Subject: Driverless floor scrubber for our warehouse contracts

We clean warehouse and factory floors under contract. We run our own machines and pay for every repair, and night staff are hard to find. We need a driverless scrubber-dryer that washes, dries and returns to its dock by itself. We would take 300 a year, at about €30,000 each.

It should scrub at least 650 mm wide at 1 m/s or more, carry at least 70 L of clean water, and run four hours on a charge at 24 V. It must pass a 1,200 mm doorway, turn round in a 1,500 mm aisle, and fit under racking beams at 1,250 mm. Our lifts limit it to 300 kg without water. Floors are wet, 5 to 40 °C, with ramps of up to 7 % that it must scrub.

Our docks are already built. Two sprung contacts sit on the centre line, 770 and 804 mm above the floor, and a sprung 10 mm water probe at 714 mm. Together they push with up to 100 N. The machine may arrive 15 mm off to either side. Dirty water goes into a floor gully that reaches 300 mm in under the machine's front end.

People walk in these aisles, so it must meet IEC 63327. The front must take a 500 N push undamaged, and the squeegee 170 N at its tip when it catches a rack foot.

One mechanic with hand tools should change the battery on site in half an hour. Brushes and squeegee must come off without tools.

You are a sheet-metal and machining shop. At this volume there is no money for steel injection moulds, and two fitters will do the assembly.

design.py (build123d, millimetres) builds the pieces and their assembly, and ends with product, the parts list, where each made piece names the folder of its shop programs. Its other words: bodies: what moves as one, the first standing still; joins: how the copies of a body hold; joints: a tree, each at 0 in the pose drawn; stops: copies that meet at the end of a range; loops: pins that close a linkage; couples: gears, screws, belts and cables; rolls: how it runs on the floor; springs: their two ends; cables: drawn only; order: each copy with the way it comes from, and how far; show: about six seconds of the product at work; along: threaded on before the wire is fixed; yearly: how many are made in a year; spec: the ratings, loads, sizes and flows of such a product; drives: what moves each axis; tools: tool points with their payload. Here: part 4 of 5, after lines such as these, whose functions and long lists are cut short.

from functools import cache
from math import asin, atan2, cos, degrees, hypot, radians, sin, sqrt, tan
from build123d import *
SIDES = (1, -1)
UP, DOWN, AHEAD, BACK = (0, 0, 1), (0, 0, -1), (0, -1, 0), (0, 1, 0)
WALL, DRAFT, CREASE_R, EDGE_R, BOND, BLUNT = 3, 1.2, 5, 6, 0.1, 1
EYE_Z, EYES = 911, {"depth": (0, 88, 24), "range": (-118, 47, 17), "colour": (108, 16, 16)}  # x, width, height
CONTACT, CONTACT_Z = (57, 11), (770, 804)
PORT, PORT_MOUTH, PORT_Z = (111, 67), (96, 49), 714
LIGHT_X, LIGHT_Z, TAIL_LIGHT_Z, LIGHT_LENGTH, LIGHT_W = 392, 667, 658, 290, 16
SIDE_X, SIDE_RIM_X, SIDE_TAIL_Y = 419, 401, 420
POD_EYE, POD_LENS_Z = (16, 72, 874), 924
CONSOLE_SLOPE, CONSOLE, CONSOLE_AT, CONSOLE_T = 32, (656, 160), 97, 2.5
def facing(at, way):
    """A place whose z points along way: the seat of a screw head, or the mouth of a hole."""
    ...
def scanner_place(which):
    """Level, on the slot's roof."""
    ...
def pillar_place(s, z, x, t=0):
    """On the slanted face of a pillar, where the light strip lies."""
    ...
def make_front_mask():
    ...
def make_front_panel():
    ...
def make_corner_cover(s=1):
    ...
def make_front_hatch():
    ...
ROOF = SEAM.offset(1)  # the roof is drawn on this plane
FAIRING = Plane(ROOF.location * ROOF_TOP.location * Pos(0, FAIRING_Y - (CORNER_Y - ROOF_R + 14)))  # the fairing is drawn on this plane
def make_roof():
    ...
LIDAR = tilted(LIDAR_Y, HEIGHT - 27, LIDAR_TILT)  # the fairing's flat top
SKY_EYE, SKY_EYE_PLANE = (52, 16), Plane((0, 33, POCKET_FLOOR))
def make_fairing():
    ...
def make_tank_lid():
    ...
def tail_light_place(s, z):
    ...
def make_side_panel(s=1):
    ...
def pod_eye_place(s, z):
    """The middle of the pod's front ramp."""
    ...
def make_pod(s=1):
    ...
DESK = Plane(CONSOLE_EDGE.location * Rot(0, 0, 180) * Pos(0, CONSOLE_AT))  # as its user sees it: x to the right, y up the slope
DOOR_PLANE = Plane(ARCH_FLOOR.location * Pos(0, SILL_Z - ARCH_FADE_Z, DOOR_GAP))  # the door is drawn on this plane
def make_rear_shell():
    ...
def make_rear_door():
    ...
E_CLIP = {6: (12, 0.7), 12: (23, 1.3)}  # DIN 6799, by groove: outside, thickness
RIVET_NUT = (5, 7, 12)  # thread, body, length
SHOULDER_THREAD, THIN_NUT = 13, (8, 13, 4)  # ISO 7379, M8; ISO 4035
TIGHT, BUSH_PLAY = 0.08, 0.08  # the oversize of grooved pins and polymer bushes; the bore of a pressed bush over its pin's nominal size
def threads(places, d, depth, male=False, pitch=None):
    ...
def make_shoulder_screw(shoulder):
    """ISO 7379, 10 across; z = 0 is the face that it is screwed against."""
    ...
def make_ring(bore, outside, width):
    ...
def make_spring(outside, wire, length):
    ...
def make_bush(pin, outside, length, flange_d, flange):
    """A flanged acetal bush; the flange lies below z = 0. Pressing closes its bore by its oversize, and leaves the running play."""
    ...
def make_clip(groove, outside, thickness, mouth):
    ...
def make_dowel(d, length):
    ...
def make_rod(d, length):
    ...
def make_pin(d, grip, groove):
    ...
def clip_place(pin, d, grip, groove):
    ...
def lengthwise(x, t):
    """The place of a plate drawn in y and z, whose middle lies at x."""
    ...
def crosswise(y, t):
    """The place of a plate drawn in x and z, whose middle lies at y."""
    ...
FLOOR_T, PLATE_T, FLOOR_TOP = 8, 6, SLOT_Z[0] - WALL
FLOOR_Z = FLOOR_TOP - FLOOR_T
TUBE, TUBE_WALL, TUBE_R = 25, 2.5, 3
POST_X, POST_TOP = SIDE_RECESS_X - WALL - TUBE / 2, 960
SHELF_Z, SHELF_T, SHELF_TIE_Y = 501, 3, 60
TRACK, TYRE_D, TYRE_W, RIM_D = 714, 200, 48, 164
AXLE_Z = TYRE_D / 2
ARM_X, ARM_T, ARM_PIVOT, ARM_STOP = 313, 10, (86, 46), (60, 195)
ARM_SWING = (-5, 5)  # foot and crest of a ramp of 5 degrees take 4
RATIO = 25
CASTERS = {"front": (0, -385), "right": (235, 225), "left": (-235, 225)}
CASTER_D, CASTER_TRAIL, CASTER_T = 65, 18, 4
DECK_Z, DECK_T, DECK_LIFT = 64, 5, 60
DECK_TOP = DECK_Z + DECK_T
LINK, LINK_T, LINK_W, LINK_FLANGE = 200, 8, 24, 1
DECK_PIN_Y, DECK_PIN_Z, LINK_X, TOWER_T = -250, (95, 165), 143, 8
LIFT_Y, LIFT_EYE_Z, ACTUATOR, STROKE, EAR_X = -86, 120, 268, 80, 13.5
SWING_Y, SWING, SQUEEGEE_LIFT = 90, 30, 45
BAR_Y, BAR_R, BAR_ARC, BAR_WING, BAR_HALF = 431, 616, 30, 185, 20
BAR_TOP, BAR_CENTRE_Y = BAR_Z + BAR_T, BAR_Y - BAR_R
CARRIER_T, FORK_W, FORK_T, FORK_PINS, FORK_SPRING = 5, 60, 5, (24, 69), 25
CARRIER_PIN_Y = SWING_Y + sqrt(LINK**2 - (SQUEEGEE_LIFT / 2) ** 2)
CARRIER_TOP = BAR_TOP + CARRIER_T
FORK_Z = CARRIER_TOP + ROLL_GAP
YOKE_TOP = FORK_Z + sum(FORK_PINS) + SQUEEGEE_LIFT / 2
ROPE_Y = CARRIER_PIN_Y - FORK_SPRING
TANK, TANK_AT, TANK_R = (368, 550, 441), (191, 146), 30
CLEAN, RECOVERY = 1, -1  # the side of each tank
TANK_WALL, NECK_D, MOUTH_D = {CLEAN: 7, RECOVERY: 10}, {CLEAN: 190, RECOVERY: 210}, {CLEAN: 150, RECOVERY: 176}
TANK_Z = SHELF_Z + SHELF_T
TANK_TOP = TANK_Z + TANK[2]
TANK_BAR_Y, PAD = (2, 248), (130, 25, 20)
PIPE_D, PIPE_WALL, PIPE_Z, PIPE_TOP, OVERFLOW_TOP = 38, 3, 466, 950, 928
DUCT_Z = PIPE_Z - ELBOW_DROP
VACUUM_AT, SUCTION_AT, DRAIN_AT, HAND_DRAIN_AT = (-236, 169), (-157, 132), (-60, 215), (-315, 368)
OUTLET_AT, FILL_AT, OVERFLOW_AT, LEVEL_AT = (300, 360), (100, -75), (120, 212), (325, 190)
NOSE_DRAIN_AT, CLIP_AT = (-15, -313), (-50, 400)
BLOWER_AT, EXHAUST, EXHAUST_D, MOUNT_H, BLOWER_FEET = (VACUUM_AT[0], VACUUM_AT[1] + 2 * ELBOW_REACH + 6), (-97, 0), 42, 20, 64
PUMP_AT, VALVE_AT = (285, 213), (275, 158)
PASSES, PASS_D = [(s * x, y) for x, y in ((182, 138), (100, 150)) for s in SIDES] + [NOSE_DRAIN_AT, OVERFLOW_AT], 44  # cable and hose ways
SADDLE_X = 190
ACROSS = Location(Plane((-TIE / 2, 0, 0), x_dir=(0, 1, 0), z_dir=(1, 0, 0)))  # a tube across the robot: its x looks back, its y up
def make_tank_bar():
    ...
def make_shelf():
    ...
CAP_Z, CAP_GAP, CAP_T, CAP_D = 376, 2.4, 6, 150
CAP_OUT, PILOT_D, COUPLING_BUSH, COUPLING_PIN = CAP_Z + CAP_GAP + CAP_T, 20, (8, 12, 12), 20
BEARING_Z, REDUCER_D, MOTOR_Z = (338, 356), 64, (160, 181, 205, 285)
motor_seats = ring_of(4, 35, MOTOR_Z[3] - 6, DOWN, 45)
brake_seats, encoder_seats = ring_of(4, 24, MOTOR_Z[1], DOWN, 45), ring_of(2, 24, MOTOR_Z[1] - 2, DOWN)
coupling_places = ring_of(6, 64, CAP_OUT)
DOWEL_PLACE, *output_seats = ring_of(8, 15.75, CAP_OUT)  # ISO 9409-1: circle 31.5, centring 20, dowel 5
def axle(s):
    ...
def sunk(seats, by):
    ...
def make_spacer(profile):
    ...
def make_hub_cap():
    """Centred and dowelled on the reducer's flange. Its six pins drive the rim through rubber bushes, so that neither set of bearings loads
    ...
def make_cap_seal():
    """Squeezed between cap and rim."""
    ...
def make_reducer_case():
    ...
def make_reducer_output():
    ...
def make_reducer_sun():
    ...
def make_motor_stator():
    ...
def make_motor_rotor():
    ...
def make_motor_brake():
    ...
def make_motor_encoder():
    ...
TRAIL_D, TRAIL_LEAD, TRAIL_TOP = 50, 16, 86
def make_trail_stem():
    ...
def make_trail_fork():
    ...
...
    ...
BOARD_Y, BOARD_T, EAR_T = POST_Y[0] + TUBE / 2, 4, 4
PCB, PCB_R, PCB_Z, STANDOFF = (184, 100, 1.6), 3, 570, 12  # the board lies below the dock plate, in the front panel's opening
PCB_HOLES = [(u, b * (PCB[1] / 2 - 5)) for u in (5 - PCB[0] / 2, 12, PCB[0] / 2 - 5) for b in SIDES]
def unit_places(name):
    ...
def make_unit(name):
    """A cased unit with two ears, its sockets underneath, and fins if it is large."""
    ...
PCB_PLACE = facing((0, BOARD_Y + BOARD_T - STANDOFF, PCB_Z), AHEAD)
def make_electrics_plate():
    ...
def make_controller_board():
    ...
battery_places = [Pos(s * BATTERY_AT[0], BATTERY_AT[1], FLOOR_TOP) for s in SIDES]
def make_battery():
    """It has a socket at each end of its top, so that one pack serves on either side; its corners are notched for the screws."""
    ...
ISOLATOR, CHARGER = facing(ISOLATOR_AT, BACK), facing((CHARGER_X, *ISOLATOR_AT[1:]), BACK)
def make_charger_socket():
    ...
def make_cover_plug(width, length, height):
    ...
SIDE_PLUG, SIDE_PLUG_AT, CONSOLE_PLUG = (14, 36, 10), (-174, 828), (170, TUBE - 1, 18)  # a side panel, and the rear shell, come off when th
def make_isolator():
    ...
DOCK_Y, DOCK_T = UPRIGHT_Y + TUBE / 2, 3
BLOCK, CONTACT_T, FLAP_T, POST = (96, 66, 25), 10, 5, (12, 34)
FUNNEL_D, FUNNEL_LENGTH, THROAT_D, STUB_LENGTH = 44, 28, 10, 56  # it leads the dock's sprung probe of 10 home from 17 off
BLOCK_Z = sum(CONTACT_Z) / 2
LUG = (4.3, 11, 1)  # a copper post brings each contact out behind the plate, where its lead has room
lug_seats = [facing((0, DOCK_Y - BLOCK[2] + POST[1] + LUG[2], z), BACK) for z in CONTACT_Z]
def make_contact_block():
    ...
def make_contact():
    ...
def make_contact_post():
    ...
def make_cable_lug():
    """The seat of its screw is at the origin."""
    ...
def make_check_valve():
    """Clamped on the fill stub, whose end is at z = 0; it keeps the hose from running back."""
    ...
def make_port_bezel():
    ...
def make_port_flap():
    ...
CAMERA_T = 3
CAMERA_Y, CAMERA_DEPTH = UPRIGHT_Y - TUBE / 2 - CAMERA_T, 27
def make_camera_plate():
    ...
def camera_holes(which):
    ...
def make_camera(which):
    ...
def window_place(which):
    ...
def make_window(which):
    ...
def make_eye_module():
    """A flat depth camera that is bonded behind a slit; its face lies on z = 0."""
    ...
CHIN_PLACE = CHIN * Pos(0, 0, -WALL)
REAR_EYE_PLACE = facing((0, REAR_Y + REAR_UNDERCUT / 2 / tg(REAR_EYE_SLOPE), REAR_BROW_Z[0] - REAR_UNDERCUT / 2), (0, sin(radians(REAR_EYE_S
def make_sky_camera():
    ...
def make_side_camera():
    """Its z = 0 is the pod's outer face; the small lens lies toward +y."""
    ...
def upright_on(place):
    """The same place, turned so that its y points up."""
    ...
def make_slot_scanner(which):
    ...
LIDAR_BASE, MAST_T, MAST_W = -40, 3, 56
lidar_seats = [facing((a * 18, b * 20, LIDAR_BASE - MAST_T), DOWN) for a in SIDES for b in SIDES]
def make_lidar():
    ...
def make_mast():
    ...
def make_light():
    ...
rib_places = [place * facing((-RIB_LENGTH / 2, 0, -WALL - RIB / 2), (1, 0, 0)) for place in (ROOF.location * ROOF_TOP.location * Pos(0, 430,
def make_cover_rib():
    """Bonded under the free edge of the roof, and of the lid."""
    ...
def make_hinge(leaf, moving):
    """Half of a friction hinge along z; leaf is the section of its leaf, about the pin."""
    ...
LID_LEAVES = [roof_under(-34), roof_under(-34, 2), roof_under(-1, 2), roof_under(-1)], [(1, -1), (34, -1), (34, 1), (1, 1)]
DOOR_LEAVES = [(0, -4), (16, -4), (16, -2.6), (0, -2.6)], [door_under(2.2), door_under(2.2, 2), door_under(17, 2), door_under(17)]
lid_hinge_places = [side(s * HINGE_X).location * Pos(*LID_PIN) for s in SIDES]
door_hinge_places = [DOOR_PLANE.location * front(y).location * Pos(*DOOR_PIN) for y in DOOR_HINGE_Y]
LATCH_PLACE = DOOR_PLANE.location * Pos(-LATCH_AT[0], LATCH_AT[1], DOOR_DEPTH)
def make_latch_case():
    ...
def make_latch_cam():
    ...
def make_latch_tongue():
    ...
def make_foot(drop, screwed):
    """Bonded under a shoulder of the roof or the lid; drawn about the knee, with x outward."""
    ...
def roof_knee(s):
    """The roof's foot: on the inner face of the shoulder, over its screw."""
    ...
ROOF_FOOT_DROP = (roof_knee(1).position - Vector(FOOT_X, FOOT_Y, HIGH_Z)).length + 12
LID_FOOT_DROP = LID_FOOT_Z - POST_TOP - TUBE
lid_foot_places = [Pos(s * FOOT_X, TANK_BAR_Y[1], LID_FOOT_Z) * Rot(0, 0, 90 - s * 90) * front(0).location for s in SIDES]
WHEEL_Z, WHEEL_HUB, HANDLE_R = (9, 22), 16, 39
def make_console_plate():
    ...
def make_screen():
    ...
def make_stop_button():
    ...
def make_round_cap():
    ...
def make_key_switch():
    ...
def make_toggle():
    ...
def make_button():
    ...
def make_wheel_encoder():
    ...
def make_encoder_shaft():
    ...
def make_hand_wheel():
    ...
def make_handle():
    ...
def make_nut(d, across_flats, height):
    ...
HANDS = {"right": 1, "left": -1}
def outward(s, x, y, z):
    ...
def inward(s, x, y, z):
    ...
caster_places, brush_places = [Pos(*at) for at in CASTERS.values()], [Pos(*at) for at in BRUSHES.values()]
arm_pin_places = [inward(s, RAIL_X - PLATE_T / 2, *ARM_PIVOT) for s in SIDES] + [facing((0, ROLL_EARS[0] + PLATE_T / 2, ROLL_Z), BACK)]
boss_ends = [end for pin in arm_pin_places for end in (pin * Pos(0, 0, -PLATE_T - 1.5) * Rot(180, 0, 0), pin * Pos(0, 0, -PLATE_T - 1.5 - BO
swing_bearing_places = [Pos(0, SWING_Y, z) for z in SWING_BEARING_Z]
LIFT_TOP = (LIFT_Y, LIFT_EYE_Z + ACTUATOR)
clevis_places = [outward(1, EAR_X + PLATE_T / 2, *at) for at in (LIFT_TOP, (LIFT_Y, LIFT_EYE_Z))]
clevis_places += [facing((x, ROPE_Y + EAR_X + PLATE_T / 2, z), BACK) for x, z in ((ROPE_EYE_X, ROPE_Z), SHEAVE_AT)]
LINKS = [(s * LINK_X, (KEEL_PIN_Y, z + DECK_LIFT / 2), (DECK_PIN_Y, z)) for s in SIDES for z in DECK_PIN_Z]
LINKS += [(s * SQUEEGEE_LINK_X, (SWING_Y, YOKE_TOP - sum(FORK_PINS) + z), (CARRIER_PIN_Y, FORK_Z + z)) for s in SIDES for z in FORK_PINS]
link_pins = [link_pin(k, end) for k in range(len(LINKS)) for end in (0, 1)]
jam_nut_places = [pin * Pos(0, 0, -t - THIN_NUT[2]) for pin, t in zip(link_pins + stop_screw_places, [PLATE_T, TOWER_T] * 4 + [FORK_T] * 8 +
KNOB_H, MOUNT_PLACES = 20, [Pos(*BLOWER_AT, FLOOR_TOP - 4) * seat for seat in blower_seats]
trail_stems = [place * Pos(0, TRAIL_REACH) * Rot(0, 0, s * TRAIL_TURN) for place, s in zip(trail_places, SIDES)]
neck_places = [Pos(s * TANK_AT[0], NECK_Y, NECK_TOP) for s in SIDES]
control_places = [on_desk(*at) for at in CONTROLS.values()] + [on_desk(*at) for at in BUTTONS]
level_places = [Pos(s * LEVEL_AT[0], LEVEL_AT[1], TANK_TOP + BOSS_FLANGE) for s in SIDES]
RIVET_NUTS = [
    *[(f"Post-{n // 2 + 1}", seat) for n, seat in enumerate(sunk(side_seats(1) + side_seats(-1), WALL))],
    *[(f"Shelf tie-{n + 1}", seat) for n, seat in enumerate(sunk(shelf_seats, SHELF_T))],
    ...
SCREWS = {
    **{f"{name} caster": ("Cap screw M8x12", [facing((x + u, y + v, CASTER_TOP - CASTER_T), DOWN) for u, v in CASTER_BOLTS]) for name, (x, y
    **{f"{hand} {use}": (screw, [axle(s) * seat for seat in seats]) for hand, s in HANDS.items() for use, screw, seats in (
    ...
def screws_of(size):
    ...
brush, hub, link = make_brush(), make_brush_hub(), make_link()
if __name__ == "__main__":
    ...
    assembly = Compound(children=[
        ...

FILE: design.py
        *[axle(s) * seat * make_ring(COUPLING_BUSH[0], COUPLING_BUSH[1] + TIGHT, COUPLING_BUSH[2]) for s in SIDES for seat in sunk(coupling_places, CAP_OUT - CAP_Z + COUPLING_BUSH[2])],  # Coupling bush
        *[axle(s) * seat * make_dowel(COUPLING_BUSH[0] + TIGHT, COUPLING_PIN) for s in SIDES for seat in sunk(coupling_places, COUPLING_PIN)],  # Coupling pin
        *[axle(s) * DOWEL_PLACE * Pos(0, 0, -16) * make_dowel(5.01, 16) for s in SIDES],  # Flange dowel
        *[axle(s) * Pos(0, 0, CAP_Z + CAP_GAP / 2) * make_cap_seal() for s in SIDES],  # Cap seal
        *[axle(s) * make_hub_cap() for s in SIDES],  # Hub cap
        *[axle(s) * make_reducer_case() for s in SIDES],  # Reducer case
        *[axle(s) * make_reducer_output() for s in SIDES],  # Reducer output
        *[axle(s) * make_reducer_sun() for s in SIDES],  # Reducer sun
        *[axle(s) * make_motor_stator() for s in SIDES],  # Motor stator
        *[axle(s) * make_motor_rotor() for s in SIDES],  # Motor rotor
        *[axle(s) * make_motor_brake() for s in SIDES],  # Motor brake
        *[axle(s) * make_motor_encoder() for s in SIDES],  # Motor encoder

        Pos(0, 0, DECK_Z) * make_deck_plate(),  # Deck plate-1
        *[lengthwise(s * (LINK_X - LINK_T / 2 - LINK_FLANGE - TOWER_T / 2), TOWER_T) * make_deck_tower() for s in SIDES],  # Deck tower
        *[lengthwise(s * EAR_X, PLATE_T) * make_lift_ear() for s in SIDES],  # Lift ear
        Pos(0, LIFT_Y, EAR_TOP) * make_ring(*LOWER_SEAT),  # Lower seat-1
        Pos(0, LIFT_Y, FLOOR_Z - SEAT_T) * make_upper_seat(),  # Upper seat-1
        Pos(0, LIFT_Y, EAR_TOP + SEAT_T) * make_spring(*DECK_SPRING),  # Deck spring-1
        *[Pos(*at, DECK_TOP) * make_nozzle() for at in NOZZLES.values()],  # Nozzle
        *[facing((*at, DECK_Z), DOWN) * make_nut(10, 16, 8.4) for at in NOZZLES.values()],  # Nozzle nut
        *[place * Rot(0, 0, turn) * make_gearmotor() for place, turn in zip(brush_places, (0, 0, 90))],  # Gearmotor
        *[place * make_gearmotor_shaft() for place in brush_places],  # Gearmotor shaft
        *[place * hub for place in brush_places],  # Brush hub
        *[place * Pos(0, 0, HUB_SEAT - HUB_WASHER[2]) * make_ring(*HUB_WASHER) for place in brush_places],  # Hub washer
        *[place * seat * Pos(0, 0, -4) * make_rod(10, 4) for place in brush_places for seat in magnet_places],  # Magnet
        *[place * seat * Pos(0, 0, -8) * make_dowel(8 + TIGHT, 16) for place, seats in zip(brush_places, (drive_pin_places, drive_pin_places, spin_off_places)) for seat in seats],  # Drive pin
        *[place * brush for place in brush_places],  # Brush
        *[place * make_brush_keeper() for place in brush_places],  # Brush keeper
        *[link_place(*row) * link for row in LINKS],  # Link
        *[pin * Pos(0, 0, LINK_FLANGE) * make_bush(10, 12, LINK_T, 18, LINK_FLANGE) for pin in link_pins],  # Link bush
        *[pin * make_shoulder_screw(10) for pin in link_pins],  # Link screw
        *[place * make_nut(*THIN_NUT) for place in jam_nut_places],  # Jam nut
        *[place * make_actuator_case() for place in (Pos(0, *LIFT_TOP), ROPE_ACTUATOR)],  # Actuator case
        *[place * make_actuator_rod() for place in (Pos(0, *LIFT_TOP), ROPE_ACTUATOR * Pos(0, 0, ROPE_ROD))],  # Actuator rod
        *[place * make_pin(*CLEVIS_PIN) for place in clevis_places],  # Clevis pin
        *[place * Pos(0, 0, 0.1 - CLEVIS_PIN[1]) * make_ring(*CLEVIS_WASHER) for place in clevis_places],  # Clevis washer
        *[clip_place(place, *CLEVIS_PIN) * make_clip(6, *E_CLIP[6], 5) for place in clevis_places],  # Clevis clip

        Pos(0, SWING_Y) * make_swing_housing(),  # Swing housing-1
        Pos(0, SWING_Y, YOKE_TOP - FORK_T - STOP_TAIL[2]) * make_stop_tail(),  # Stop tail-1
        *[place * make_ring(*SWING_BEARING[:2], SWING_BEARING[4]) for place in swing_bearing_places],  # Swing bearing inner
        *[place * make_ring(*SWING_BEARING[2:]) for place in swing_bearing_places],  # Swing bearing outer
        swing_bearing_places[0] * Pos(0, 0, SWING_BEARING[4]) * make_spacer(SWING_SPACER),  # Swing spacer-1
        Pos(0, SWING_Y) * make_swing_spindle(),  # Swing spindle-1
        Pos(0, SWING_Y, SWING_TOP) * make_ring(*SWING_WASHER),  # Swing washer-1
        *[place * make_link_fork() for place in (Pos(0, SWING_Y, YOKE_TOP), Pos(0, CARRIER_PIN_Y, FORK_Z) * Rot(180, 0, 0))],  # Link fork
        *[outward(1, -FORK_W / 2, at.Y, at.Z) * make_dowel(6 + TIGHT, FORK_W) for at in SPRING_PINS],  # Spring pin
        facing(SPRING_PINS[0] + PULL * HOOK, PULL) * make_spring(*PULL_SPRING),  # Squeegee spring-1
        boss_ends[4] * make_spacer(ROLL_BOSS),  # Roll boss-1
        Pos(0, 0, BAR_TOP) * make_carrier(),  # Carrier-1
        *[crosswise(y, PLATE_T) * make_roll_ear() for y in ROLL_EARS],  # Roll ear
        *[Pos(s * HOSE_PIN_X, BAR_Y, BAR_TOP + 0.5) * make_dowel(HOSE_PIN[0] + TIGHT, HOSE_PIN[1]) for s in SIDES],  # Hose pin
        Location() * make_bar_top(),  # Bar top-1
        Location() * make_bar_lip(1),  # Rear lip-1
        Location() * make_bar_lip(-1),  # Front lip-1
        *[place * Pos(0, 0, -LIP_T) * make_bar_end() for place in end_places],  # Bar end
        *[place * make_end_seal() for place in end_places],  # End seal
        *[place * Pos(0, 0, SEAL_T) * make_end_band() for place in end_places],  # End band
        Pos(0, BAR_Y, BAR_TOP) * make_pipe(STUB_TOP - BAR_TOP),  # Suction stub-1
        Location() * make_blade(1),  # Rear blade-1
        Location() * make_blade(-1),  # Front blade-1
        Location() * make_blade_band(1),  # Rear band-1
        Location() * make_blade_band(-1),  # Front band-1
        *[place * make_trail_arm() for place in trail_places],  # Trail arm
        *[place * make_trail_stem() for place in trail_stems],  # Trail stem
        *[place * make_trail_fork() for place in trail_stems],  # Trail fork
        *[place * outward(1, 0, TRAIL_LEAD, TRAIL_D / 2) * make_trail_wheel() for place in trail_stems],  # Trail wheel
        *[place * Pos(0, 0, z) * make_nut(8, 13, 6.8) for z in (TRAIL_TOP - 6.8, TRAIL_TOP + TRAIL_T) for place in trail_stems],  # Lock nut
        *[place * make_roller_sleeve() for place in roller_places],  # Roller sleeve
        *[place * make_tip_roller() for place in roller_places],  # Tip roller
        *[place * Pos(0, 0, z) * make_knob(KNOB_H) for places, z in ((clamp_places, CARRIER_TOP), (roller_places, SLEEVE_TOP)) for place in places],  # Knob
        *[place * Pos(0, 0, SLEEVE_TOP + KNOB_H) * make_nut(8, 13, 6.8) for place in roller_places],  # Knob nut
        facing((SHEAVE_AT[0], ROPE_Y, SHEAVE_AT[1]), BACK) * make_sheave(),  # Sheave-1
        facing((SHEAVE_AT[0] + ROPE_KEEPER[0], ROPE_Y - KEEPER_PIN / 2, ROPE_KEEPER[1]), BACK) * make_dowel(6 + TIGHT, KEEPER_PIN),  # Keeper pin-1
        Pos(SADDLE_X, ROPE_Y, FLOOR_TOP) * make_saddle(),  # Saddle-1

        *[place * make_battery() for place in battery_places],  # Battery
        ISOLATOR * make_isolator(),  # Isolator-1
        CHARGER * make_charger_socket(),  # Charger socket-1
        Pos(*PUMP_AT, FLOOR_TOP) * make_pump(),  # Pump-1
        Pos(*VALVE_AT, FLOOR_TOP) * make_water_valve(),  # Water valve-1
        *[place * make_rubber_mount() for place in MOUNT_PLACES],  # Rubber mount
        Pos(*BLOWER_AT, BLOWER_Z) * make_blower(),  # Blower-1
        facing((BLOWER_AT[0], (BLOWER_AT[1] + VACUUM_AT[1]) / 2 - 23, DUCT_Z), BACK) * make_ring(PIPE_D, 46, 46),  # Blower cuff-1
        Pos(0, 0, SHELF_Z) * make_shelf(),  # Shelf-1
        Pos(*TANK_AT, TANK_Z) * make_tank(CLEAN),  # Clean tank-1
        Pos(-TANK_AT[0], TANK_AT[1], TANK_Z) * make_tank(RECOVERY),  # Recovery tank-1
        *[Pos(*at, PIPE_Z) * make_pipe(PIPE_TOP - PIPE_Z) for at in (VACUUM_AT, SUCTION_AT)],  # Standpipe
        *[Pos(*at, PIPE_Z) * make_pipe(TANK_Z + TANK_WALL[RECOVERY] - PIPE_Z) for at in (DRAIN_AT, HAND_DRAIN_AT)],  # Drain stub
        Pos(*OVERFLOW_AT, PIPE_Z) * make_pipe(OVERFLOW_TOP - PIPE_Z, *OVERFLOW),  # Overflow pipe-1
        *[place * make_duct_elbow() for place in elbow_places],  # Duct elbow
        Pos(*CLIP_AT, DUCT_Z) * make_cock_clip(),  # Cock clip-1

        COCK_PLACE * make_drain_cock(),  # Drain cock-1
        Pos(*DRAIN_AT, PIPE_Z) * make_drain_valve(),  # Drain valve-1
        FLOAT_PLACE * make_float_cage(),  # Float valve-1
        BALL_PLACE * make_float_ball(),  # Float ball-1
        Pos(*SUCTION_AT, PIPE_TOP) * make_basket(),  # Basket-1
        neck_places[0] * make_neck_ring(CLEAN),  # Clean neck-1
        neck_places[1] * make_neck_ring(RECOVERY),  # Recovery neck-1
        neck_places[0] * make_tank_cap(CLEAN),  # Vented cap-1
        neck_places[1] * make_tank_cap(RECOVERY),  # Relief cap-1
        facing((*OUTLET_AT, TANK_Z), DOWN) * make_tank_barb(),  # Outlet barb-1
        Pos(*OUTLET_AT, TANK_Z - 40) * make_strainer(),  # Strainer-1
        Pos(*FILL_AT, TANK_TOP) * make_fill_elbow(),  # Fill elbow-1
        *[place * make_probe_boss() for place in level_places],  # Probe boss
        *[place * make_level_sensor() for place in level_places],  # Level sensor
        *[Pos(0, y, POST_TOP + TUBE / 2) * Pos(-TUBE, 0) * ACROSS * make_tank_bar() for y in TANK_BAR_Y],  # Tank bar
        *[Pos(s * TANK_AT[0], y, POST_TOP - PAD[2]) * make_pad() for y in TANK_BAR_Y for s in SIDES],  # Tank pad
        Pos(0, TANK_BAR_Y[1], POST_TOP + TUBE) * make_cover_plug(*CONSOLE_PLUG),  # Console plug-1

        crosswise(BOARD_Y + BOARD_T / 2, BOARD_T) * make_electrics_plate(),  # Electrics plate-1
        *[PCB_PLACE * Pos(u, v, -STANDOFF) * make_ring(3, 4.2, STANDOFF) for u, v in PCB_HOLES],  # Standoff
        PCB_PLACE * make_controller_board(),  # Controller board-1
        *[place * make_unit("Computer") for place in unit_places("Computer")],  # Computer
        *[place * make_unit("Network switch") for place in unit_places("Network switch")],  # Network switch
        *[place * make_unit("Converter") for place in unit_places("Converter")],  # Converter
        *[place * make_unit("Safety relay") for place in unit_places("Safety relay")],  # Safety relay
        *[place * make_unit("Brush driver") for place in unit_places("Brush driver")],  # Brush driver
        *[place * make_unit("Servo drive") for place in unit_places("Servo drive")],  # Servo drive
        *[place * make_unit("Contactor") for place in unit_places("Contactor")],  # Contactor
        *[place * make_unit("Main fuse") for place in unit_places("Main fuse")],  # Main fuse
        *[place * make_unit("Fuse block") for place in unit_places("Fuse block")],  # Fuse block
        *[place * make_unit("Precharge resistor") for place in unit_places("Precharge resistor")],  # Precharge resistor
        *[place * make_unit("Sounder") for place in unit_places("Sounder")],  # Sounder
        facing((0, DOCK_Y, BLOCK_Z), AHEAD) * make_contact_block(),  # Contact block-1
        *[facing((0, DOCK_Y - BLOCK[2], z), AHEAD) * make_contact() for z in CONTACT_Z],  # Dock contact
        *[seat * make_contact_post() for seat in sunk(lug_seats, LUG[2] + POST[1])],  # Contact post
        *[seat * make_cable_lug() for seat in lug_seats],  # Cable lug
        facing((0, DOCK_Y + STUB_LENGTH, PORT_Z), BACK) * make_check_valve(),  # Check valve-1
        facing((0, DOCK_Y, PORT_Z), AHEAD) * make_port_flap(),  # Port flap-1
        facing((0, DOCK_Y - FLAP_T, PORT_Z), AHEAD) * make_port_bezel(),  # Port bezel-1
        crosswise(CAMERA_Y + CAMERA_T / 2, CAMERA_T) * make_camera_plate(),  # Camera plate-1
        facing((EYES["depth"][0], CAMERA_Y, EYE_Z), AHEAD) * make_camera("depth"),  # Depth camera-1
        facing((EYES["range"][0], CAMERA_Y, EYE_Z), AHEAD) * make_camera("range"),  # Range camera-1
        facing((EYES["colour"][0], CAMERA_Y, EYE_Z), AHEAD) * make_camera("colour"),  # Colour camera-1
        Location() * make_mast(),  # Mast-1
        LIDAR.location * make_lidar(),  # Lidar-1

        Location() * make_corner_cover(1),  # Right corner cover-1
        Location() * make_corner_cover(-1),  # Left corner cover-1
        Location() * make_front_hatch(),  # Front hatch-1
        Location() * make_front_mask(),  # Front mask-1
        window_place("depth") * make_window("depth"),  # Depth window-1
        window_place("range") * make_window("range"),  # Range window-1
        window_place("colour") * make_window("colour"),  # Colour window-1
        *[place * make_eye_module() for place in (CHIN_PLACE, REAR_EYE_PLACE)],  # Floor camera
        scanner_place("right") * make_slot_scanner("right"),  # Slot lidar-1
        scanner_place("left") * make_slot_scanner("left"),  # Slot scanner-1
        *[upright_on(pillar_place(s, LIGHT_Z, LIGHT_X)) * make_light() for s in SIDES],  # Front light
        Location() * make_front_panel(),  # Front panel-1
        Location() * make_rear_shell(),  # Rear shell-1
        DOOR_PLANE.location * make_rear_door(),  # Rear door-1
        *[place * make_hinge(DOOR_LEAVES[0], False) for place in door_hinge_places],  # Door hinge
        *[place * make_hinge(DOOR_LEAVES[1], True) for place in door_hinge_places],  # Door hinge leaf
        LATCH_PLACE * make_latch_case(),  # Latch case-1
        LATCH_PLACE * make_latch_cam(),  # Latch cam-1
        LATCH_PLACE * make_latch_tongue(),  # Latch tongue-1
        DESK.location * make_console_plate(),  # Console plate-1
        DESK.location * make_screen(),  # Screen-1
        control_places[0] * make_wheel_encoder(),  # Wheel encoder-1
        control_places[0] * make_encoder_shaft(),  # Encoder shaft-1
        control_places[0] * make_hand_wheel(),  # Hand wheel-1
        control_places[0] * Pos(0, 0, WHEEL_HUB) * make_nut(10, 16, 8.4),  # Wheel nut-1
        control_places[0] * Pos(0, HANDLE_R, WHEEL_Z[1]) * make_handle(),  # Handle-1
        control_places[1] * make_round_cap(),  # Drive knob-1
        control_places[2] * make_stop_button(),  # Stop button-1
        control_places[3] * make_key_switch(),  # Key switch-1
        control_places[4] * make_toggle(),  # Toggle-1
        *[place * make_button() for place in control_places[5:]],  # Button
        *[place * Pos(0, 0, -CONSOLE_T - 3) * make_nut(12, 16, 3) for place in control_places[3:]],  # Small panel nut
        *[place * Pos(0, 0, -CONSOLE_T - 3 if k else 0) * make_nut(22, 26, 3) for k, place in enumerate(control_places[:3])],  # Large panel nut
        ROOF.location * make_roof(),  # Roof-1
        FAIRING.location * make_fairing(),  # Fairing-1
        FAIRING.location * SKY_EYE_PLANE.location * make_sky_camera(),  # Sky camera-1
        *[roof_knee(s) * make_foot(ROOF_FOOT_DROP, True) for s in SIDES],  # Roof foot
        Location() * make_tank_lid(),  # Tank lid-1
        *[place * make_cover_rib() for place in rib_places],  # Cover rib
        *[place * make_hinge(LID_LEAVES[0], False) for place in lid_hinge_places],  # Lid hinge
        *[place * make_hinge(LID_LEAVES[1], True) for place in lid_hinge_places],  # Lid hinge leaf
        *[place * make_foot(LID_FOOT_DROP, False) for place in lid_foot_places],  # Lid foot
        Location() * make_side_panel(1),  # Right side panel-1
        Location() * make_side_panel(-1),  # Left side panel-1
        Location() * make_pod(1),  # Right pod-1
        Location() * make_pod(-1),  # Left pod-1
        *[upright_on(pod_eye_place(s, POD_EYE[2])) * make_side_camera() for s in SIDES],  # Side camera
        *[upright_on(tail_light_place(s, TAIL_LIGHT_Z)) * make_light() for s in SIDES],  # Tail light
        *[inward(s, SIDE_X - WALL, *SIDE_PLUG_AT) * make_cover_plug(*SIDE_PLUG) for s in SIDES],  # Side plug

        *screws_of("Cap screw M3x8"),  # Cap screw M3x8
        *screws_of("Cap screw M4x8"),  # Cap screw M4x8
        *screws_of("Cap screw M4x12"),  # Cap screw M4x12
        *screws_of("Cap screw M4x16"),  # Cap screw M4x16
        *screws_of("Cap screw M4x30"),  # Cap screw M4x30
        *screws_of("Cap screw M4x40"),  # Cap screw M4x40
        *screws_of("Cap screw M5x10"),  # Cap screw M5x10
        *screws_of("Cap screw M5x12"),  # Cap screw M5x12
        *screws_of("Cap screw M5x16"),  # Cap screw M5x16
        *screws_of("Cap screw M6x12"),  # Cap screw M6x12
        *screws_of("Cap screw M6x16"),  # Cap screw M6x16
        *screws_of("Cap screw M6x30"),  # Cap screw M6x30
        *screws_of("Cap screw M8x12"),  # Cap screw M8x12
        *screws_of("Cap screw M8x16"),  # Cap screw M8x16
        *screws_of("Button screw M4x10"),  # Button screw M4x10
        *screws_of("Button screw M5x12"),  # Button screw M5x12
        *screws_of("Button screw M5x16"),  # Button screw M5x16
        *screws_of("Flange screw M4x10"),  # Flange screw M4x10
        *screws_of("Flange screw M5x10"),  # Flange screw M5x10
        *screws_of("Flange screw M5x16"),  # Flange screw M5x16
        *screws_of("Bolt M8x35"),  # Bolt M8x35
        *screws_of("Bolt M8x70"),  # Bolt M8x70
    ])


# ---------------------------------------------------------------- the product
def lot(name, count=1, k=0):
    """The names of the k-th set of so many copies of a piece."""
    return [f"{name}-{k * count + n + 1}" for n in range(count)]


def ones(*names, k=0):
    return [f"{name}-{k + 1}" for name in names]


def screws(*uses):
    """The names of the screws that hold these things."""
    counts, names = {}, {}
    for use, (screw, seats) in SCREWS.items():
        names[use] = [f"{screw}-{counts.get(screw, 0) + n + 1}" for n in range(len(seats))]
        counts[screw] = counts.get(screw, 0) + len(seats)
    return [name for use in uses for name in names[use]]


def xyz(v):
    return [round(c, 5) + 0.0 for c in Vector(v)]


def axis_of(place):
    return xyz(place.z_axis.direction)


def put(names, way=UP, travel=300):
    return {"put": names, "from": xyz(way), "travel": travel}


def each(names, ways, travel=300):
    return [put([name], way, travel) for name, way in zip(names, ways)]


def driven_in(*uses, travel=45):
    """The steps that drive these screws, one for each direction."""
    steps = {}
    for use in uses:
        for name, seat in zip(screws(use), SCREWS[use][1]):
            steps.setdefault(tuple(axis_of(seat)), []).append(name)
    return [put(names, way, travel) for way, names in steps.items()]


def built(name, steps, way, travel=400):
    """A group that is built on the bench, then put in along a way or a path."""
    move = {"path": way} if isinstance(way, list) else {"from": xyz(way), "travel": travel}
    return [{"group": name, "steps": steps}, {"put": [f"@{name}"], **move}]


def joined(how, host, *lots):
    return [[name, host, how] for names in lots for name in names]


def paired(how, some, others):
    return [[a, b, how] for a, b in zip(some, others)]


def made(material, finish, *names):
    return {name: {"folder": name.lower().replace(" ", "_"), "material": material, "finish": finish} for name in names}


def bought(what, finish, material=None, **grams):
    """The parts of one unit, with their masses; an underscore stands for a space."""
    return {name.replace("_", " "): {"bought": what, "finish": finish, "grams": g, **({"material": material} if material else {})} for name, g in grams.items()}


def hinge(name, on, moves, at, axis, span=None, **more):
    return {"name": name, "type": "hinge", "on": on, "moves": moves, "at": xyz(at), "axis": xyz(axis), **({"range": span} if span else {}), **more}


RIGHT, LEFT = (1, 0, 0), (-1, 0, 0)
GREY, DARK, BLACK, BLACK_PLASTIC, BRIGHT = "#5a5c60 paint", "#3c3d40 paint", "#161618 paint", "#161618 plastic", "zinc steel"
STEEL, SHEET_ALU, BAR_ALU, STAINLESS, ACETAL = "mild steel S235", "aluminium 5052-H32", "aluminium 6061-T6", "stainless steel 304", "acetal (POM)"
WETTED = ("Button screw M5x12", "Bolt M8x35", "Bolt M8x70")  # A2, on the squeegee
SCREW_STANDARDS = {"Cap screw": "ISO4762", "Button screw": "ISO7380", "Bolt": "ISO4017"}
FLANGED = {"Flange screw M4x10": 1.3, "Flange screw M5x10": 2.4, "Flange screw M5x16": 3.1}  # grams

pieces = {
    **made("ABS", GREY, "Front mask", "Right corner cover", "Left corner cover", "Front hatch", "Roof", "Fairing", "Tank lid", "Right side panel", "Left side panel", "Rear shell"),
    **made("ABS", DARK, "Right pod", "Left pod", "Rear door"),
    **made(SHEET_ALU, GREY, "Front panel", "Console plate"),
    **made(STEEL, GREY, "Slot wall", "Slot floor", "Slot roof"),
    **made(STEEL, BLACK, "Floor plate", "Keel", "Wheel rail", "Arm hanger", "Rail web", "Nose cheek", "Caster plate", "Guard hanger", "Guard tube",
           "Wedge block", "Stop post", "Stop tail", "Gallows", "Actuator ear", "Sheave ear", "Isolator plate", "Post", "Low rail", "Top rail", "Shelf tie", "Front tie", "Nose arm", "Upright",
           "Nose sill", "Sill boss", "Pillar lug", "Rear lug", "Brow lug", "Dock plate", "Link", "Link fork", "Swing spindle", "Roll boss", "Roll ear", "Carrier", "Trail arm",
           "Saddle", "Tank bar", "Mast", "Shelf"),
    **made("steel C45", BRIGHT, "Wheel spindle"),
    **made(STEEL, BRIGHT, "Swing arm", "Arm boss", "Caster gusset", "Caster seat", "Electrics plate", "Wheel spacer", "Swing spacer"),
    **made("spring steel", BRIGHT, "Deck spring"),
    **made(STAINLESS, "stainless steel", "Arm pin", "Clevis pin", "Roller sleeve", "Fill stub", "Squeegee spring", "Rear band", "End band", "Upper seat"),
    **made(STAINLESS, BLACK, "Front band"),
    **made(SHEET_ALU, BLACK, "Deck plate", "Deck tower", "Lift ear", "Lower seat", "Bar top", "Rear lip", "Front lip", "Bar end"),
    **made(SHEET_ALU, "aluminium", "Camera plate", "Roof foot", "Lid foot"),
    **made(BAR_ALU, BLACK, "Suction stub", "Wheel rim", "Hub cap", "Brush hub", "Swing housing"),
    **made(BAR_ALU, "aluminium", "Hand wheel", "Cover rib"),
    **made(ACETAL, BLACK_PLASTIC, "Tip roller", "Sheave", "Contact block"),
    **made(ACETAL, "#6c6e72 plastic", "Port bezel"),
    **made("copper", "nickel", "Dock contact", "Contact post"),
    **made("rubber NBR", "black rubber", "Rear blade", "Front blade", "End seal", "Port flap"),
    **made("foam", "black rubber", "Tank pad"),
    **made("acrylic", "#0b0b0d plastic", "Depth window", "Range window", "Colour window"),
    **made("HDPE", "#d8d8d2 plastic", "Clean tank", "Recovery tank", "Standpipe", "Drain stub", "Overflow pipe"),
    **made("FR4", "#1c6b35 plastic", "Controller board"),
    **{screw: {"bought": f"{SCREW_STANDARDS[screw.rsplit(' ', 1)[0]]} {screw.split()[-1]}", "finish": "stainless steel" if screw in WETTED else "blackened steel" if "Button" in screw else BRIGHT}
       for screw, _ in SCREWS.values() if screw not in FLANGED},
    **{screw: {"bought": f"ISO 7380-2 flanged button screw {screw.split()[-1]}", "finish": "blackened steel", "material": "steel", "grams": g} for screw, g in FLANGED.items()},
    **{name: {"bought": size} for name, size in {
        "Arm clip": "DIN6799 12", "Clevis clip": "DIN6799 6", "Clevis washer": "ISO7089 M8", "Jam nut": "ISO4035 M8", "Nozzle nut": "ISO4032 M10", "Magnet": "MAGNET 10x4",
        "Lock nut": "ISO4032 M8", "Knob nut": "ISO4032 M8", "Flange dowel": "ISO2338 5x16", "Cap seal": "ORING 104x3",
        "Wheel nut": "ISO4032 M10", "Standoff": "STANDOFF M3x12", "Swing bearing inner": "BEARING 6004", "Swing bearing outer": "BEARING 6004"}.items()},
    **bought("ISO 7379 shoulder screw 10 x 16, M8", BRIGHT, "steel", Stop_screw=24),
    **bought("ISO 7379 shoulder screw 10 x 10, M8", BRIGHT, "steel", Link_screw=20),
    **bought("ISO 8740 grooved pin 8 x 16", "stainless steel", STAINLESS, Drive_pin=6),
    **bought("ISO 8740 grooved pin 8 x 20", "stainless steel", STAINLESS, Coupling_pin=8),
    **bought("ISO 8740 grooved pin 6 x 60", "stainless steel", STAINLESS, Spring_pin=13),
    **bought("ISO 8740 grooved pin 6 x 40", "stainless steel", STAINLESS, Hose_pin=9),
    **bought("ISO 8740 grooved pin 6 x 32", "stainless steel", STAINLESS, Keeper_pin=7),
    **bought("coupling bush 8 x 12 x 12, 90 Shore A", "black rubber", "rubber NBR", Coupling_bush=1),
    **bought("blind rivet nut M5, 7 x 12, flush head", BRIGHT, "steel", Rivet_nut=2),  # drawn without the fold that setting raises behind the wall
    **bought("tubular cable lug M4, 10 mm2", "nickel", "copper", Cable_lug=3),
    **bought("ISO 7093 washer 6", BRIGHT, "steel", Hub_washer=3),
    **bought("DIN 471 circlip 80", "blackened steel", "spring steel", Wheel_circlip=27),
    **bought("ISO 7093 washer 8", BRIGHT, "steel", Swing_washer=6),
    **bought("flanged acetal bush 16 x 18 x 17", "#3a3a3a plastic", ACETAL, Arm_bush=2),
    **bought("flanged acetal bush 10 x 12 x 9", "#3a3a3a plastic", ACETAL, Link_bush=1),
    **bought("sealed ball bearing 61816-2RS, 80 x 100 x 10", "steel", "steel", Wheel_bearing_inner=65, Wheel_bearing_outer=85),
    **bought("grommet for a hole of 44 in plate 8", "black rubber", "rubber EPDM", Grommet=9),
    **bought("ribbed plug for tube 22 x 2", BLACK_PLASTIC, "LDPE", Tube_plug=3),
    **bought("pressure-sensitive safety edge 18 x 14, 1195 long, with 8k2 end resistor", "black rubber", "rubber EPDM", Safety_edge=260),
    **bought("lip seal 95 x 110 x 7, NBR", "black rubber", "rubber NBR", Wheel_seal=25),
    **bought("press-on polyurethane tyre 200 x 48, bore 164", "#1b1b1d plastic", Tyre=950),
    **bought("planetary reducer, keyed input, flange output, frame 64, 25:1, 40 N m", "steel", "steel", Reducer_case=1100, Reducer_output=380, Reducer_sun=110),
    **bought("brushless servo motor 24 V 400 W, 3000 rpm, 1.27 N m, frame 60, IP65", BLACK, Motor_stator=1050, Motor_rotor=380),
    **bought("spring-applied motor brake 24 V 8 W, 2 N m, with release lever, IP65", "steel", Motor_brake=400),
    **bought("incremental encoder 5 V, 2500 lines, with cover, IP65", BLACK_PLASTIC, Motor_encoder=90),
    **bought("low twin-wheel swivel caster 65, 250 kg", BLACK, Caster_top=330, Caster_fork=320, Caster_wheels=300),
    **bought("swivel caster 50 with M8 stem", BLACK, Trail_stem=60, Trail_fork=55, Trail_wheel=40),
    **bought("brushless planetary gear motor 24 V 150 W, 15:1, 200 rpm, 6.5 N m, IP65", BLACK, Gearmotor=2900, Gearmotor_shaft=220),
    **bought("disc brush 254, polypropylene bristles, spin-off back with steel keeper ring", BLACK_PLASTIC, "PP", Brush=750),
    **bought("disc brush 254, polypropylene bristles, spin-off back with steel keeper ring", BRIGHT, "steel", Brush_keeper=80),
    **bought("self-locking linear actuator 24 V 50 W, 750 N, stroke 80, with limit switches, IP65", "aluminium", Actuator_case=820, Actuator_rod=180),
    **bought("bulkhead hose barb 8, M10", "brass", "brass", Nozzle=18),
    **bought("star knob 45, M8 through", BLACK_PLASTIC, "PA6", Knob=22),
    **bought("lithium iron phosphate battery 25.6 V 120 Ah in a steel case, with protection board, CAN gauge and enable input", "#27324a paint", Battery=27500),
    **bought("battery isolator switch 24 V 200 A", "#b3201a plastic", Isolator=170),
    **bought("fused panel socket for a hand charger, 24 V 50 A", BLACK_PLASTIC, Charger_socket=60),
    **bought("keyed in-line plug and socket, 8 poles, in a self-adhesive holder", BLACK_PLASTIC, Side_plug=12),
    **bought("strip of keyed plugs and sockets for nine leads, self-adhesive", BLACK_PLASTIC, Console_plug=70),
    **bought("diaphragm pump 24 V 30 W, 3 L/min", BLACK_PLASTIC, Pump=680),
    **bought("solenoid valve 24 V 8 W, normally shut, with three outlets", BLACK_PLASTIC, Water_valve=260),
    **bought("motor angle valve 24 V 6 W, DN25, shuts itself without power, with hose clip", "#2f4f86 plastic", Drain_valve=480),
    **bought("brushless bypass blower 24 V 500 W, 16 kPa, with driver and muffler", "aluminium", Blower=2500),
    **bought("rubber mount 20 x 20, M6 stud and M6 thread", "black rubber", Rubber_mount=20),
    **bought("rubber coupling 38 with a hose clip at each end", "black rubber", "rubber EPDM", Blower_cuff=55),
    **bought("float shut-off with return bend, cage and ball, for pipe 38, with hose clip", "#d8d8d2 plastic", "HDPE", Float_valve=95, Float_ball=18),
    **bought("hose elbow 38 with socket and hose clip", BLACK_PLASTIC, "PP", Duct_elbow=70),
    **bought("hose-end ball cock 38", "#2f4f86 plastic", "PP", Drain_cock=110),
    **bought("spring pipe clip 46", BLACK_PLASTIC, "PP", Cock_clip=14),
    **bought("check valve 16 with hose clip", BLACK_PLASTIC, "PP", Check_valve=25),
    **bought("debris basket 104 with hood, for pipe 38", "#2f4f86 plastic", "PP", Basket=130),
    **bought("spin-weld tank neck, thread 170 x 4", "#d8d8d2 plastic", "HDPE", Clean_neck=50),
    **bought("spin-weld tank neck, thread 200 x 4", "#d8d8d2 plastic", "HDPE", Recovery_neck=60),
    **bought("screw cap 170 x 4 with gasket and vent", BLACK_PLASTIC, "PP", Vented_cap=190),
    **bought("screw cap 200 x 4 with gasket and vacuum relief valve, 11 kPa", BLACK_PLASTIC, "PP", Relief_cap=250),
    **bought("spin-weld boss M12", "#d8d8d2 plastic", "HDPE", Probe_boss=8),
    **bought("spin-weld hose barb 16", "#d8d8d2 plastic", "HDPE", Outlet_barb=10),
    **bought("spin-weld elbow 16", "#d8d8d2 plastic", "HDPE", Fill_elbow=16),
    **bought("bowl strainer with shut-off cock and hose clip", BLACK_PLASTIC, "PP", Strainer=140),
    **bought("capacitive level probe 24 V, three wires, output 0 to 10 V, 410 long, M12 with sealing ring", "stainless steel", Level_sensor=120),
    **bought("fanless computer 12 V 45 W", "#2b2d31 paint", Computer=1800),
    **bought("Ethernet switch 12 V 5 W, 8 ports with passive power", "#2b2d31 paint", Network_switch=300),
    **bought("DC converter 24 V to 12 V, 150 W", "aluminium", Converter=420),
    **bought("configurable two-channel safety relay 24 V 3 W, six inputs, five contacts of 6 A", "#e0b400 plastic", Safety_relay=300),
    **bought("three-channel brushless driver 24 V, 3 x 15 A", "aluminium", Brush_driver=750),
    **bought("servo drive 24 V, 25 A, 70 A peak, CAN, brake output", "#2b2d31 paint", Servo_drive=480),
    **bought("DC contactor 24 V 200 A with mirror contact", BLACK_PLASTIC, Contactor=400),
    **bought("two fuses 80 A 32 V in a twin holder", BLACK_PLASTIC, Main_fuse=110),
    **bought("fuse block 24 V 150 A, six ways, with minus bar", BLACK_PLASTIC, Fuse_block=280),
    **bought("resistor 22 ohms 25 W in an aluminium case", "aluminium", Precharge_resistor=25),
    **bought("sounder 24 V 1 W, 85 dB", BLACK_PLASTIC, Sounder=40),
    **bought("stereo depth camera 5 V 3 W", BLACK_PLASTIC, Depth_camera=75),
    **bought("time-of-flight camera 5 V 2 W", BLACK_PLASTIC, Range_camera=40),
    **bought("colour camera 5 V 1 W", BLACK_PLASTIC, Colour_camera=25),
    **bought("flat depth camera 5 V 2 W", BLACK_PLASTIC, Floor_camera=45),
    **bought("upward depth camera 5 V 2 W", "#202226 plastic", Sky_camera=40),
    **bought("side depth and colour camera 5 V 3 W", "#0b0b0d plastic", Side_camera=35),
    **bought("3D lidar 12 V 7 W, 360 degrees", "#17181c plastic", Lidar=260),
    **bought("2D lidar 12 V 3 W, with field output", "#2b2d31 plastic", Slot_lidar=160),
    **bought("short-range laser scanner 12 V 2 W, with field output", "#2b2d31 plastic", Slot_scanner=120),
    **bought("LED light bar 24 V 3 W, blue", "#9fd0ff plastic", Front_light=25),
    **bought("LED light bar 24 V 3 W, red", "#f3b9c4 plastic", Tail_light=25),
    **bought("torque hinge 60, 0.7 N m", BLACK, Lid_hinge=30, Lid_hinge_leaf=25),  # the pair just bears the lid, which stiffer hinges would bend and spring open
    **bought("cranked torque hinge 60, 0.5 N m", DARK, Door_hinge=22, Door_hinge_leaf=18),
    **bought("quarter-turn latch with detent", BLACK_PLASTIC, Latch_case=30, Latch_cam=20, Latch_tongue=10),
    **bought("touch screen 10.1 inch, 12 V 8 W", "#08090b plastic", Screen=750),
    **bought("panel encoder 5 V with detents, M22 bush, shaft 16", "steel", Wheel_encoder=90, Encoder_shaft=45),
    **bought("ball handle, M5", BLACK_PLASTIC, Handle=10),
    **bought("palm button 24 V, 80 across, M22", "#9a9c9f plastic", Drive_knob=90),
    **bought("emergency stop button 24 V, two contacts, M22", "#c8201c plastic", Stop_button=45),
    **bought("two-pole key switch 24 V, M12", "steel", Key_switch=30),
    **bought("toggle switch 24 V with boot, M12", BLACK_PLASTIC, Toggle=25),
    **bought("push button 24 V, M12", "steel", Button=15),
    **bought("panel nut M12 x 1", "steel", "brass", Small_panel_nut=3),
    **bought("panel nut M22 x 1", "steel", "brass", Large_panel_nut=5)}

for name, listed in {
        **{name: threads([Pos()], 8, SHOULDER_THREAD, True) for name in ("Stop screw", "Link screw")}, "Nozzle": threads([Pos()], 10, 14, True), "Handle": threads([Pos()], 5, 9, True),
        "Reducer case": threads(sunk(motor_seats, 6), 5, 13), "Reducer output": threads(sunk(output_seats, CAP_OUT - CAP_Z), 5, 10),
        "Rivet nut": threads([Pos(0, 0, RIVET_NUT[2])], 5, RIVET_NUT[2]), "Probe boss": threads([Pos()], 12, PROBE_THREAD),
        "Motor stator": threads(sunk(brake_seats, MOTOR_Z[2] - MOTOR_Z[1]), 4, 9), "Motor brake": threads(sunk(encoder_seats, 2), 3, 8),
        "Gearmotor": threads(sunk(gearmotor_seats, DECK_T), 6, 15), "Gearmotor shaft": threads([facing((0, 0, SHAFT_END), DOWN)], 6, 18),
        "Knob": threads([Pos(0, 0, KNOB_H)], 8, KNOB_H), "Trail stem": threads([Pos(0, 0, 116)], 8, 44, True), "Level sensor": threads([Pos()], 12, PROBE_THREAD, True),
        "Rubber mount": threads([Pos()], 6, 8, True) + threads([Pos(0, 0, MOUNT_H)], 6, 11), "Lidar": threads(sunk(lidar_seats, MAST_T), 3, 8),
        **{name: threads([Pos(0, 0, RING_H)], CAP_THREAD[s], RING_H - short, male, CAP_PITCH)
           for name, s, short, male in (("Clean neck", CLEAN, 4, True), ("Recovery neck", RECOVERY, 4, True), ("Vented cap", CLEAN, 6, False), ("Relief cap", RECOVERY, 6, False))},
        **{name: threads([Pos()], *map(int, name.split(" M")[1].split("x")), True) for name in FLANGED},
        **{f"{which.capitalize()} camera": threads(camera_holes(which), 3, 8) for which in EYES},
        **{name: threads([Pos()], d, 12, True, 1) for name, d in (("Drive knob", 22), ("Stop button", 22), ("Key switch", 12), ("Toggle", 12), ("Button", 12))},
        "Encoder shaft": threads([Pos(0, 0, 26)], 10, 13, True), "Wheel encoder": threads([Pos(0, 0, 6)], 22, 6 + CONSOLE_T, True, 1),
        "Small panel nut": threads([Pos(0, 0, 3)], 12, 3, pitch=1), "Large panel nut": threads([Pos(0, 0, 3)], 22, 3, pitch=1)}.items():
    pieces[name]["threads"] = listed
pieces["Wheel circlip"]["flexible"] = True

# ---- chassis and frame
bodies, joints, loops, couples, stops, springs, drives = {"chassis": []}, [], [], [], [], [], []
joins = [
    *joined("weld", "Floor plate-1", lot("Keel", 2), lot("Wheel rail", 2), lot("Arm hanger", 2), lot("Rail web", 2), lot("Nose cheek", 2), lot("Slot wall"),
            lot("Guard hanger", 4), lot("Wedge block", 4), lot("Stop post", 2), lot("Gallows", 2), lot("Actuator ear", 2), lot("Sheave ear", 2), lot("Isolator plate"), lot("Post", 4)),
    *joined("weld", "Caster plate-1", lot("Nose cheek", 2)), *joined("weld", "Guard tube-1", lot("Guard hanger", 4)), ["Safety edge-1", "Guard tube-1", "glue"],
    *[join for k in (0, 1) for join in (
        *joined("weld", f"Rail web-{k + 1}", ones("Wheel rail", "Arm hanger", k=k)),
        *joined("weld", f"Post-{2 * k + 1}", ones("Low rail", "Top rail", k=k), lot("Front tie", 2), lot("Pillar lug", 2, k)),
        *joined("weld", f"Post-{2 * k + 2}", ones("Low rail", "Top rail", k=k), ["Shelf tie-2"], lot("Rear lug", 3, k)),
        [f"Low rail-{k + 1}", "Shelf tie-1", "weld"], *paired("weld", lot("Nose arm", 2, k), lot("Front tie", 2)),
        *joined("weld", f"Upright-{k + 1}", lot("Nose arm", 2, k), ones("Nose sill", "Dock plate"), ones("Brow lug", k=k)))],
    ["Sill boss-1", "Nose sill-1", "weld"], *joined("weld", "Slot wall-1", ones("Slot floor", "Slot roof")), *joined("press", "Guard tube-1", lot("Tube plug", 2)), ["Fill stub-1", "Dock plate-1", "weld"],
    *[[f"Rivet nut-{n + 1}", host, "crimp"] for n, (host, _) in enumerate(RIVET_NUTS)]]


def riveted(*hosts):
    """The steps that set the rivet nuts of these pieces."""
    steps = {}
    for n, (host, seat) in enumerate(RIVET_NUTS):
        if host.rsplit("-", 1)[0] in hosts:
            steps.setdefault(tuple(axis_of(seat)), []).append(f"Rivet nut-{n + 1}")
    return [put(names, way, 20) for way, names in steps.items()]


order = [
    {"put": ["Floor plate-1"]},
    put([*lot("Keel", 2), *lot("Wheel rail", 2), *lot("Arm hanger", 2), *lot("Nose cheek", 2), *lot("Stop post", 2), *lot("Wedge block", 4)], DOWN),
    put(lot("Rail web", 2), DOWN), put(lot("Caster plate"), DOWN), put(lot("Slot wall"), UP), put(ones("Slot floor", "Slot roof"), AHEAD), put(lot("Guard hanger", 4), DOWN), put(lot("Guard tube"), AHEAD),
    put([*lot("Gallows", 2), *lot("Actuator ear", 2), *lot("Sheave ear", 2), *lot("Isolator plate"), *lot("Post", 4)]),
    put(lot("Low rail", 2), UP, 600), put([*lot("Shelf tie", 2), "Front tie-1"], UP, 600), put(lot("Top rail", 2)), put(["Front tie-2"]),
    put([*lot("Nose arm", 4), *lot("Pillar lug", 4)], AHEAD), put(lot("Rear lug", 6), BACK), put(lot("Dock plate"), AHEAD), put(lot("Upright", 2), AHEAD),
    put(ones("Nose sill", "Fill stub"), AHEAD), put([*lot("Sill boss"), *lot("Brow lug", 2)], AHEAD),
    put(lot("Tube plug", 2), BACK, 40), put(lot("Safety edge"), AHEAD), put(lot("Grommet", len(PASSES)), UP, 60),
    *riveted("Post", "Shelf tie", "Front tie", "Top rail", "Upright")]

# ---- drives on their swing arms
for k, (hand, s) in enumerate(HANDS.items()):
    out, back_in, one = (s, 0, 0), (-s, 0, 0), lambda *names: ones(*names, k=k)
    arm, wheel, rotor, inner, outer = f"{hand} arm", f"{hand} wheel", f"{hand} rotor", lot("Wheel bearing inner", 2, k), lot("Wheel bearing outer", 2, k)
    gussets, pins, bushes = lot("Caster gusset", 2, k), lot("Coupling pin", len(coupling_places), k), lot("Coupling bush", len(coupling_places), k)
    bodies[arm] = [*one("Swing arm", "Arm boss", "Caster seat", "Wheel spindle", "Wheel spacer", "Wheel circlip", "Reducer case", "Motor stator", "Motor brake", "Motor encoder"), *gussets,
                   f"Caster top-{k + 2}", *lot("Arm bush", 2, k), *inner, *screws(f"{hand} reducer", f"{hand} motor", f"{hand} brake", f"{hand} encoder", f"{hand} caster")]
    bodies[wheel] = [*one("Wheel rim", "Tyre", "Wheel seal", "Cap seal", "Hub cap", "Flange dowel", "Reducer output"), *pins, *bushes, *outer, *screws(f"{hand} flange")]
    bodies[rotor] = one("Motor rotor", "Reducer sun")
    joins += [*joined("weld", *one("Swing arm"), one("Arm boss"), gussets), *joined("weld", *one("Caster seat"), gussets), *joined("press", *one("Arm boss"), lot("Arm bush", 2, k)),
              *joined("press", *one("Wheel rim"), one("Tyre", "Wheel seal"), outer, bushes), *joined("press", *one("Hub cap"), one("Flange dowel"), pins), *paired("press", pins, bushes)]
    joints += [hinge(arm, "chassis", arm, (s * ARM_X, *ARM_PIVOT), RIGHT, list(ARM_SWING), holds_by="load"), hinge(wheel, arm, wheel, (s * TRACK / 2, 0, AXLE_Z), RIGHT),
               hinge(rotor, arm, rotor, (s * MOTOR_Z[2], 0, AXLE_Z), RIGHT)]
    stops += [{"joint": arm, "at": end, "between": one("Swing arm", "Stop screw")} for end in ARM_SWING]
    couples.append({"follows": rotor, "drive": wheel, "ratio": RATIO, "between": one("Reducer sun", "Reducer output"), "unit": True})
    drives.append({"joint": wheel, "by": one("Motor stator", "Motor rotor"), "rated": 30, "peak": 80, "speed": 720, "brake": True})
    order += built(f"{hand} drive", [
        {"put": one("Swing arm")}, put(one("Arm boss"), back_in), put(gussets), put(one("Caster seat"), DOWN), *each(lot("Arm bush", 2, k), (back_in, out)), put(one("Wheel spindle"), out),
        put(one("Reducer case", "Reducer output", "Reducer sun"), back_in), *driven_in(f"{hand} reducer"),
        *built(f"{hand} wheel", [{"put": one("Wheel rim")}, put([*one("Tyre"), *bushes], out), put([inner[0], outer[0]], back_in), put(one("Wheel spacer"), out),
                                 put([inner[1], outer[1]], out), put(one("Wheel seal"), back_in)], out),
        put(one("Wheel circlip"), out), *built(f"{hand} hub cap", [{"put": one("Hub cap")}, put([*pins, *one("Flange dowel", "Cap seal")], back_in, 40)], out), *driven_in(f"{hand} flange"),
        put(one("Motor stator", "Motor rotor"), back_in), *driven_in(f"{hand} motor"), put(one("Motor brake"), back_in), *driven_in(f"{hand} brake"),
        put(one("Motor encoder"), back_in), *driven_in(f"{hand} encoder")], DOWN)
    order += [put(one("Arm pin"), back_in, 120), put(one("Arm clip"), arm_pin_places[k].y_axis.direction, 30), put(one("Stop screw"), back_in, 45), put([f"Jam nut-{len(link_pins) + k + 1}"], out, 100)]

# ---- casters
for k, (name, (x, y)) in enumerate(CASTERS.items()):
    bodies.update({f"{name} caster": ones("Caster fork", k=k), f"{name} caster wheels": ones("Caster wheels", k=k)})
    joints += [hinge(f"{name} caster", f"{name} arm" if name in HANDS else "chassis", f"{name} caster", (x, y, 75), UP),
               hinge(f"{name} caster wheels", f"{name} caster", f"{name} caster wheels", (x, y + CASTER_TRAIL, CASTER_D / 2), RIGHT)]
    order += [put(ones("Caster top", "Caster fork", "Caster wheels", k=k), DOWN), *driven_in(f"{name} caster")]

# ---- links of deck and squeegee
LINK_NAMES = [f"{hand} {level} {of} link" for of in ("deck", "squeegee") for hand in HANDS for level in ("lower", "upper")]
LINK_SWING = {of: [round(degrees(asin((z - lift / 2) / LINK) + asin(lift / 2 / LINK)), 1) for z in (lift - STROKE, lift)] for of, lift in (("deck", DECK_LIFT), ("squeegee", SQUEEGEE_LIFT))}
for k, (name, (x, fixed, carried)) in enumerate(zip(LINK_NAMES, LINKS)):
    of, base, moved, way = ("deck", "chassis", "deck", LEFT) if k < 4 else ("squeegee", "yoke", "squeegee fork", RIGHT)
    bodies[name], (low, high) = [f"Link-{k + 1}", *lot("Link bush", 2, k)], LINK_SWING[of]
    joins += joined("press", f"Link-{k + 1}", lot("Link bush", 2, k))
    joints.append(hinge(name, base, name, (x, *fixed), way, [low, high]))
    if k % 4:
        loops.append({"between": [name, moved], "at": [x, *carried], "axis": list(RIGHT)})
    else:
        joints.append(hinge(f"{of} level", name, moved, (x, *carried), way, [-high - 1, 1 - low]))


def link_fitted(k, way):
    return built(LINK_NAMES[k], [{"put": [f"Link-{k + 1}"]}, *each(lot("Link bush", 2, k), [-pin.z_axis.direction for pin in link_pins[2 * k:2 * k + 2]], 20)], way, 25)


def link_screwed(k, end):
    n = 2 * k + end
    return [put([f"Link screw-{n + 1}"], axis_of(link_pins[n]), 30), put([f"Jam nut-{n + 1}"], -link_pins[n].z_axis.direction, 8.5)]


def link_screws(k, end):
    """With their nuts, at one end of the deck's links (k = 0) or the squeegee's."""
    return lot("Link screw", 8, k)[end::2] + lot("Jam nut", 8, k)[end::2]


def pinned(k):
    return [put([f"Clevis pin-{k + 1}"], axis_of(clevis_places[k]), 45), put([f"Clevis washer-{k + 1}"], -clevis_places[k].z_axis.direction, 8),
            put([f"Clevis clip-{k + 1}"], clevis_places[k].y_axis.direction, 20)]


# ---- brush deck
bodies["deck"] = [*lot("Deck plate"), *lot("Deck tower", 2), *lot("Lift ear", 2), *lot("Nozzle", 3), *lot("Nozzle nut", 3), *lot("Gearmotor", 3), *screws("gearmotors"), *link_screws(0, 1),
                  "Lower seat-1", "Deck spring-1"]
bodies.update({"deck actuator": ["Actuator case-1"], "deck rod": ["Actuator rod-1"], "deck pin": ones("Clevis pin", "Clevis washer", "Clevis clip", k=1)})
joins += joined("weld", "Deck plate-1", lot("Deck tower", 2), lot("Lift ear", 2)) + joined("weld", "Lower seat-1", lot("Lift ear", 2))
springs.append({"copy": "Deck spring-1", "from": ["deck", [0, LIFT_Y, EAR_TOP + SEAT_T]], "to": ["chassis", [0, LIFT_Y, FLOOR_Z - SEAT_T]]})  # with the deck's weight, 32 kg on the brushes
joints += [hinge("deck actuator", "chassis", "deck actuator", (0, *LIFT_TOP), RIGHT, [-1, 1]),
           {"name": "deck lift", "type": "slide", "on": "deck actuator", "moves": "deck rod", "at": [0, LIFT_Y, LIFT_EYE_Z + 100], "axis": list(UP), "range": [DECK_LIFT - STROKE, DECK_LIFT],
            "after": {"deck float.slide": 0}}]
# The pin is drawn at the top of its slot, where it takes up the deck. In the rod's last 20 it runs down the slot, and the deck floats on its brushes.
joints.append({"name": "deck float", "type": "turn-slide", "on": "deck", "moves": "deck pin", "at": [0, LIFT_Y, LIFT_EYE_Z], "axis": list(UP), "about": list(RIGHT),
               "range": {"slide": [-LIFT_SLOT, 0]}, "holds_by": "load", "after": {"deck lift": DECK_LIFT - STROKE}})
stops += [{"joint": "deck float.slide", "at": end, "between": ["Clevis pin-2", "Lift ear-1"]} for end in (-LIFT_SLOT, 0)]
loops.append({"between": ["deck rod", "deck pin"], "at": [0, LIFT_Y, LIFT_EYE_Z], "axis": list(RIGHT)})
drives.append({"joint": "deck lift", "by": ones("Actuator case", "Actuator rod"), "rated": 750, "peak": 1000, "speed": 12, "brake": True})
deck_steps = [{"put": ["Deck plate-1"]}, put([*lot("Deck tower", 2), *lot("Lift ear", 2), *lot("Nozzle", 3)]), put(["Lower seat-1"]), put(lot("Nozzle nut", 3), DOWN, 20),
              *[step for k in range(4) for step in (*link_fitted(k, (LINKS[k][0] / LINK_X, 0, 0)), *link_screwed(k, 1))],
              *[put(ones("Gearmotor", "Gearmotor shaft", k=k)) for k in range(3)], *driven_in("gearmotors")]
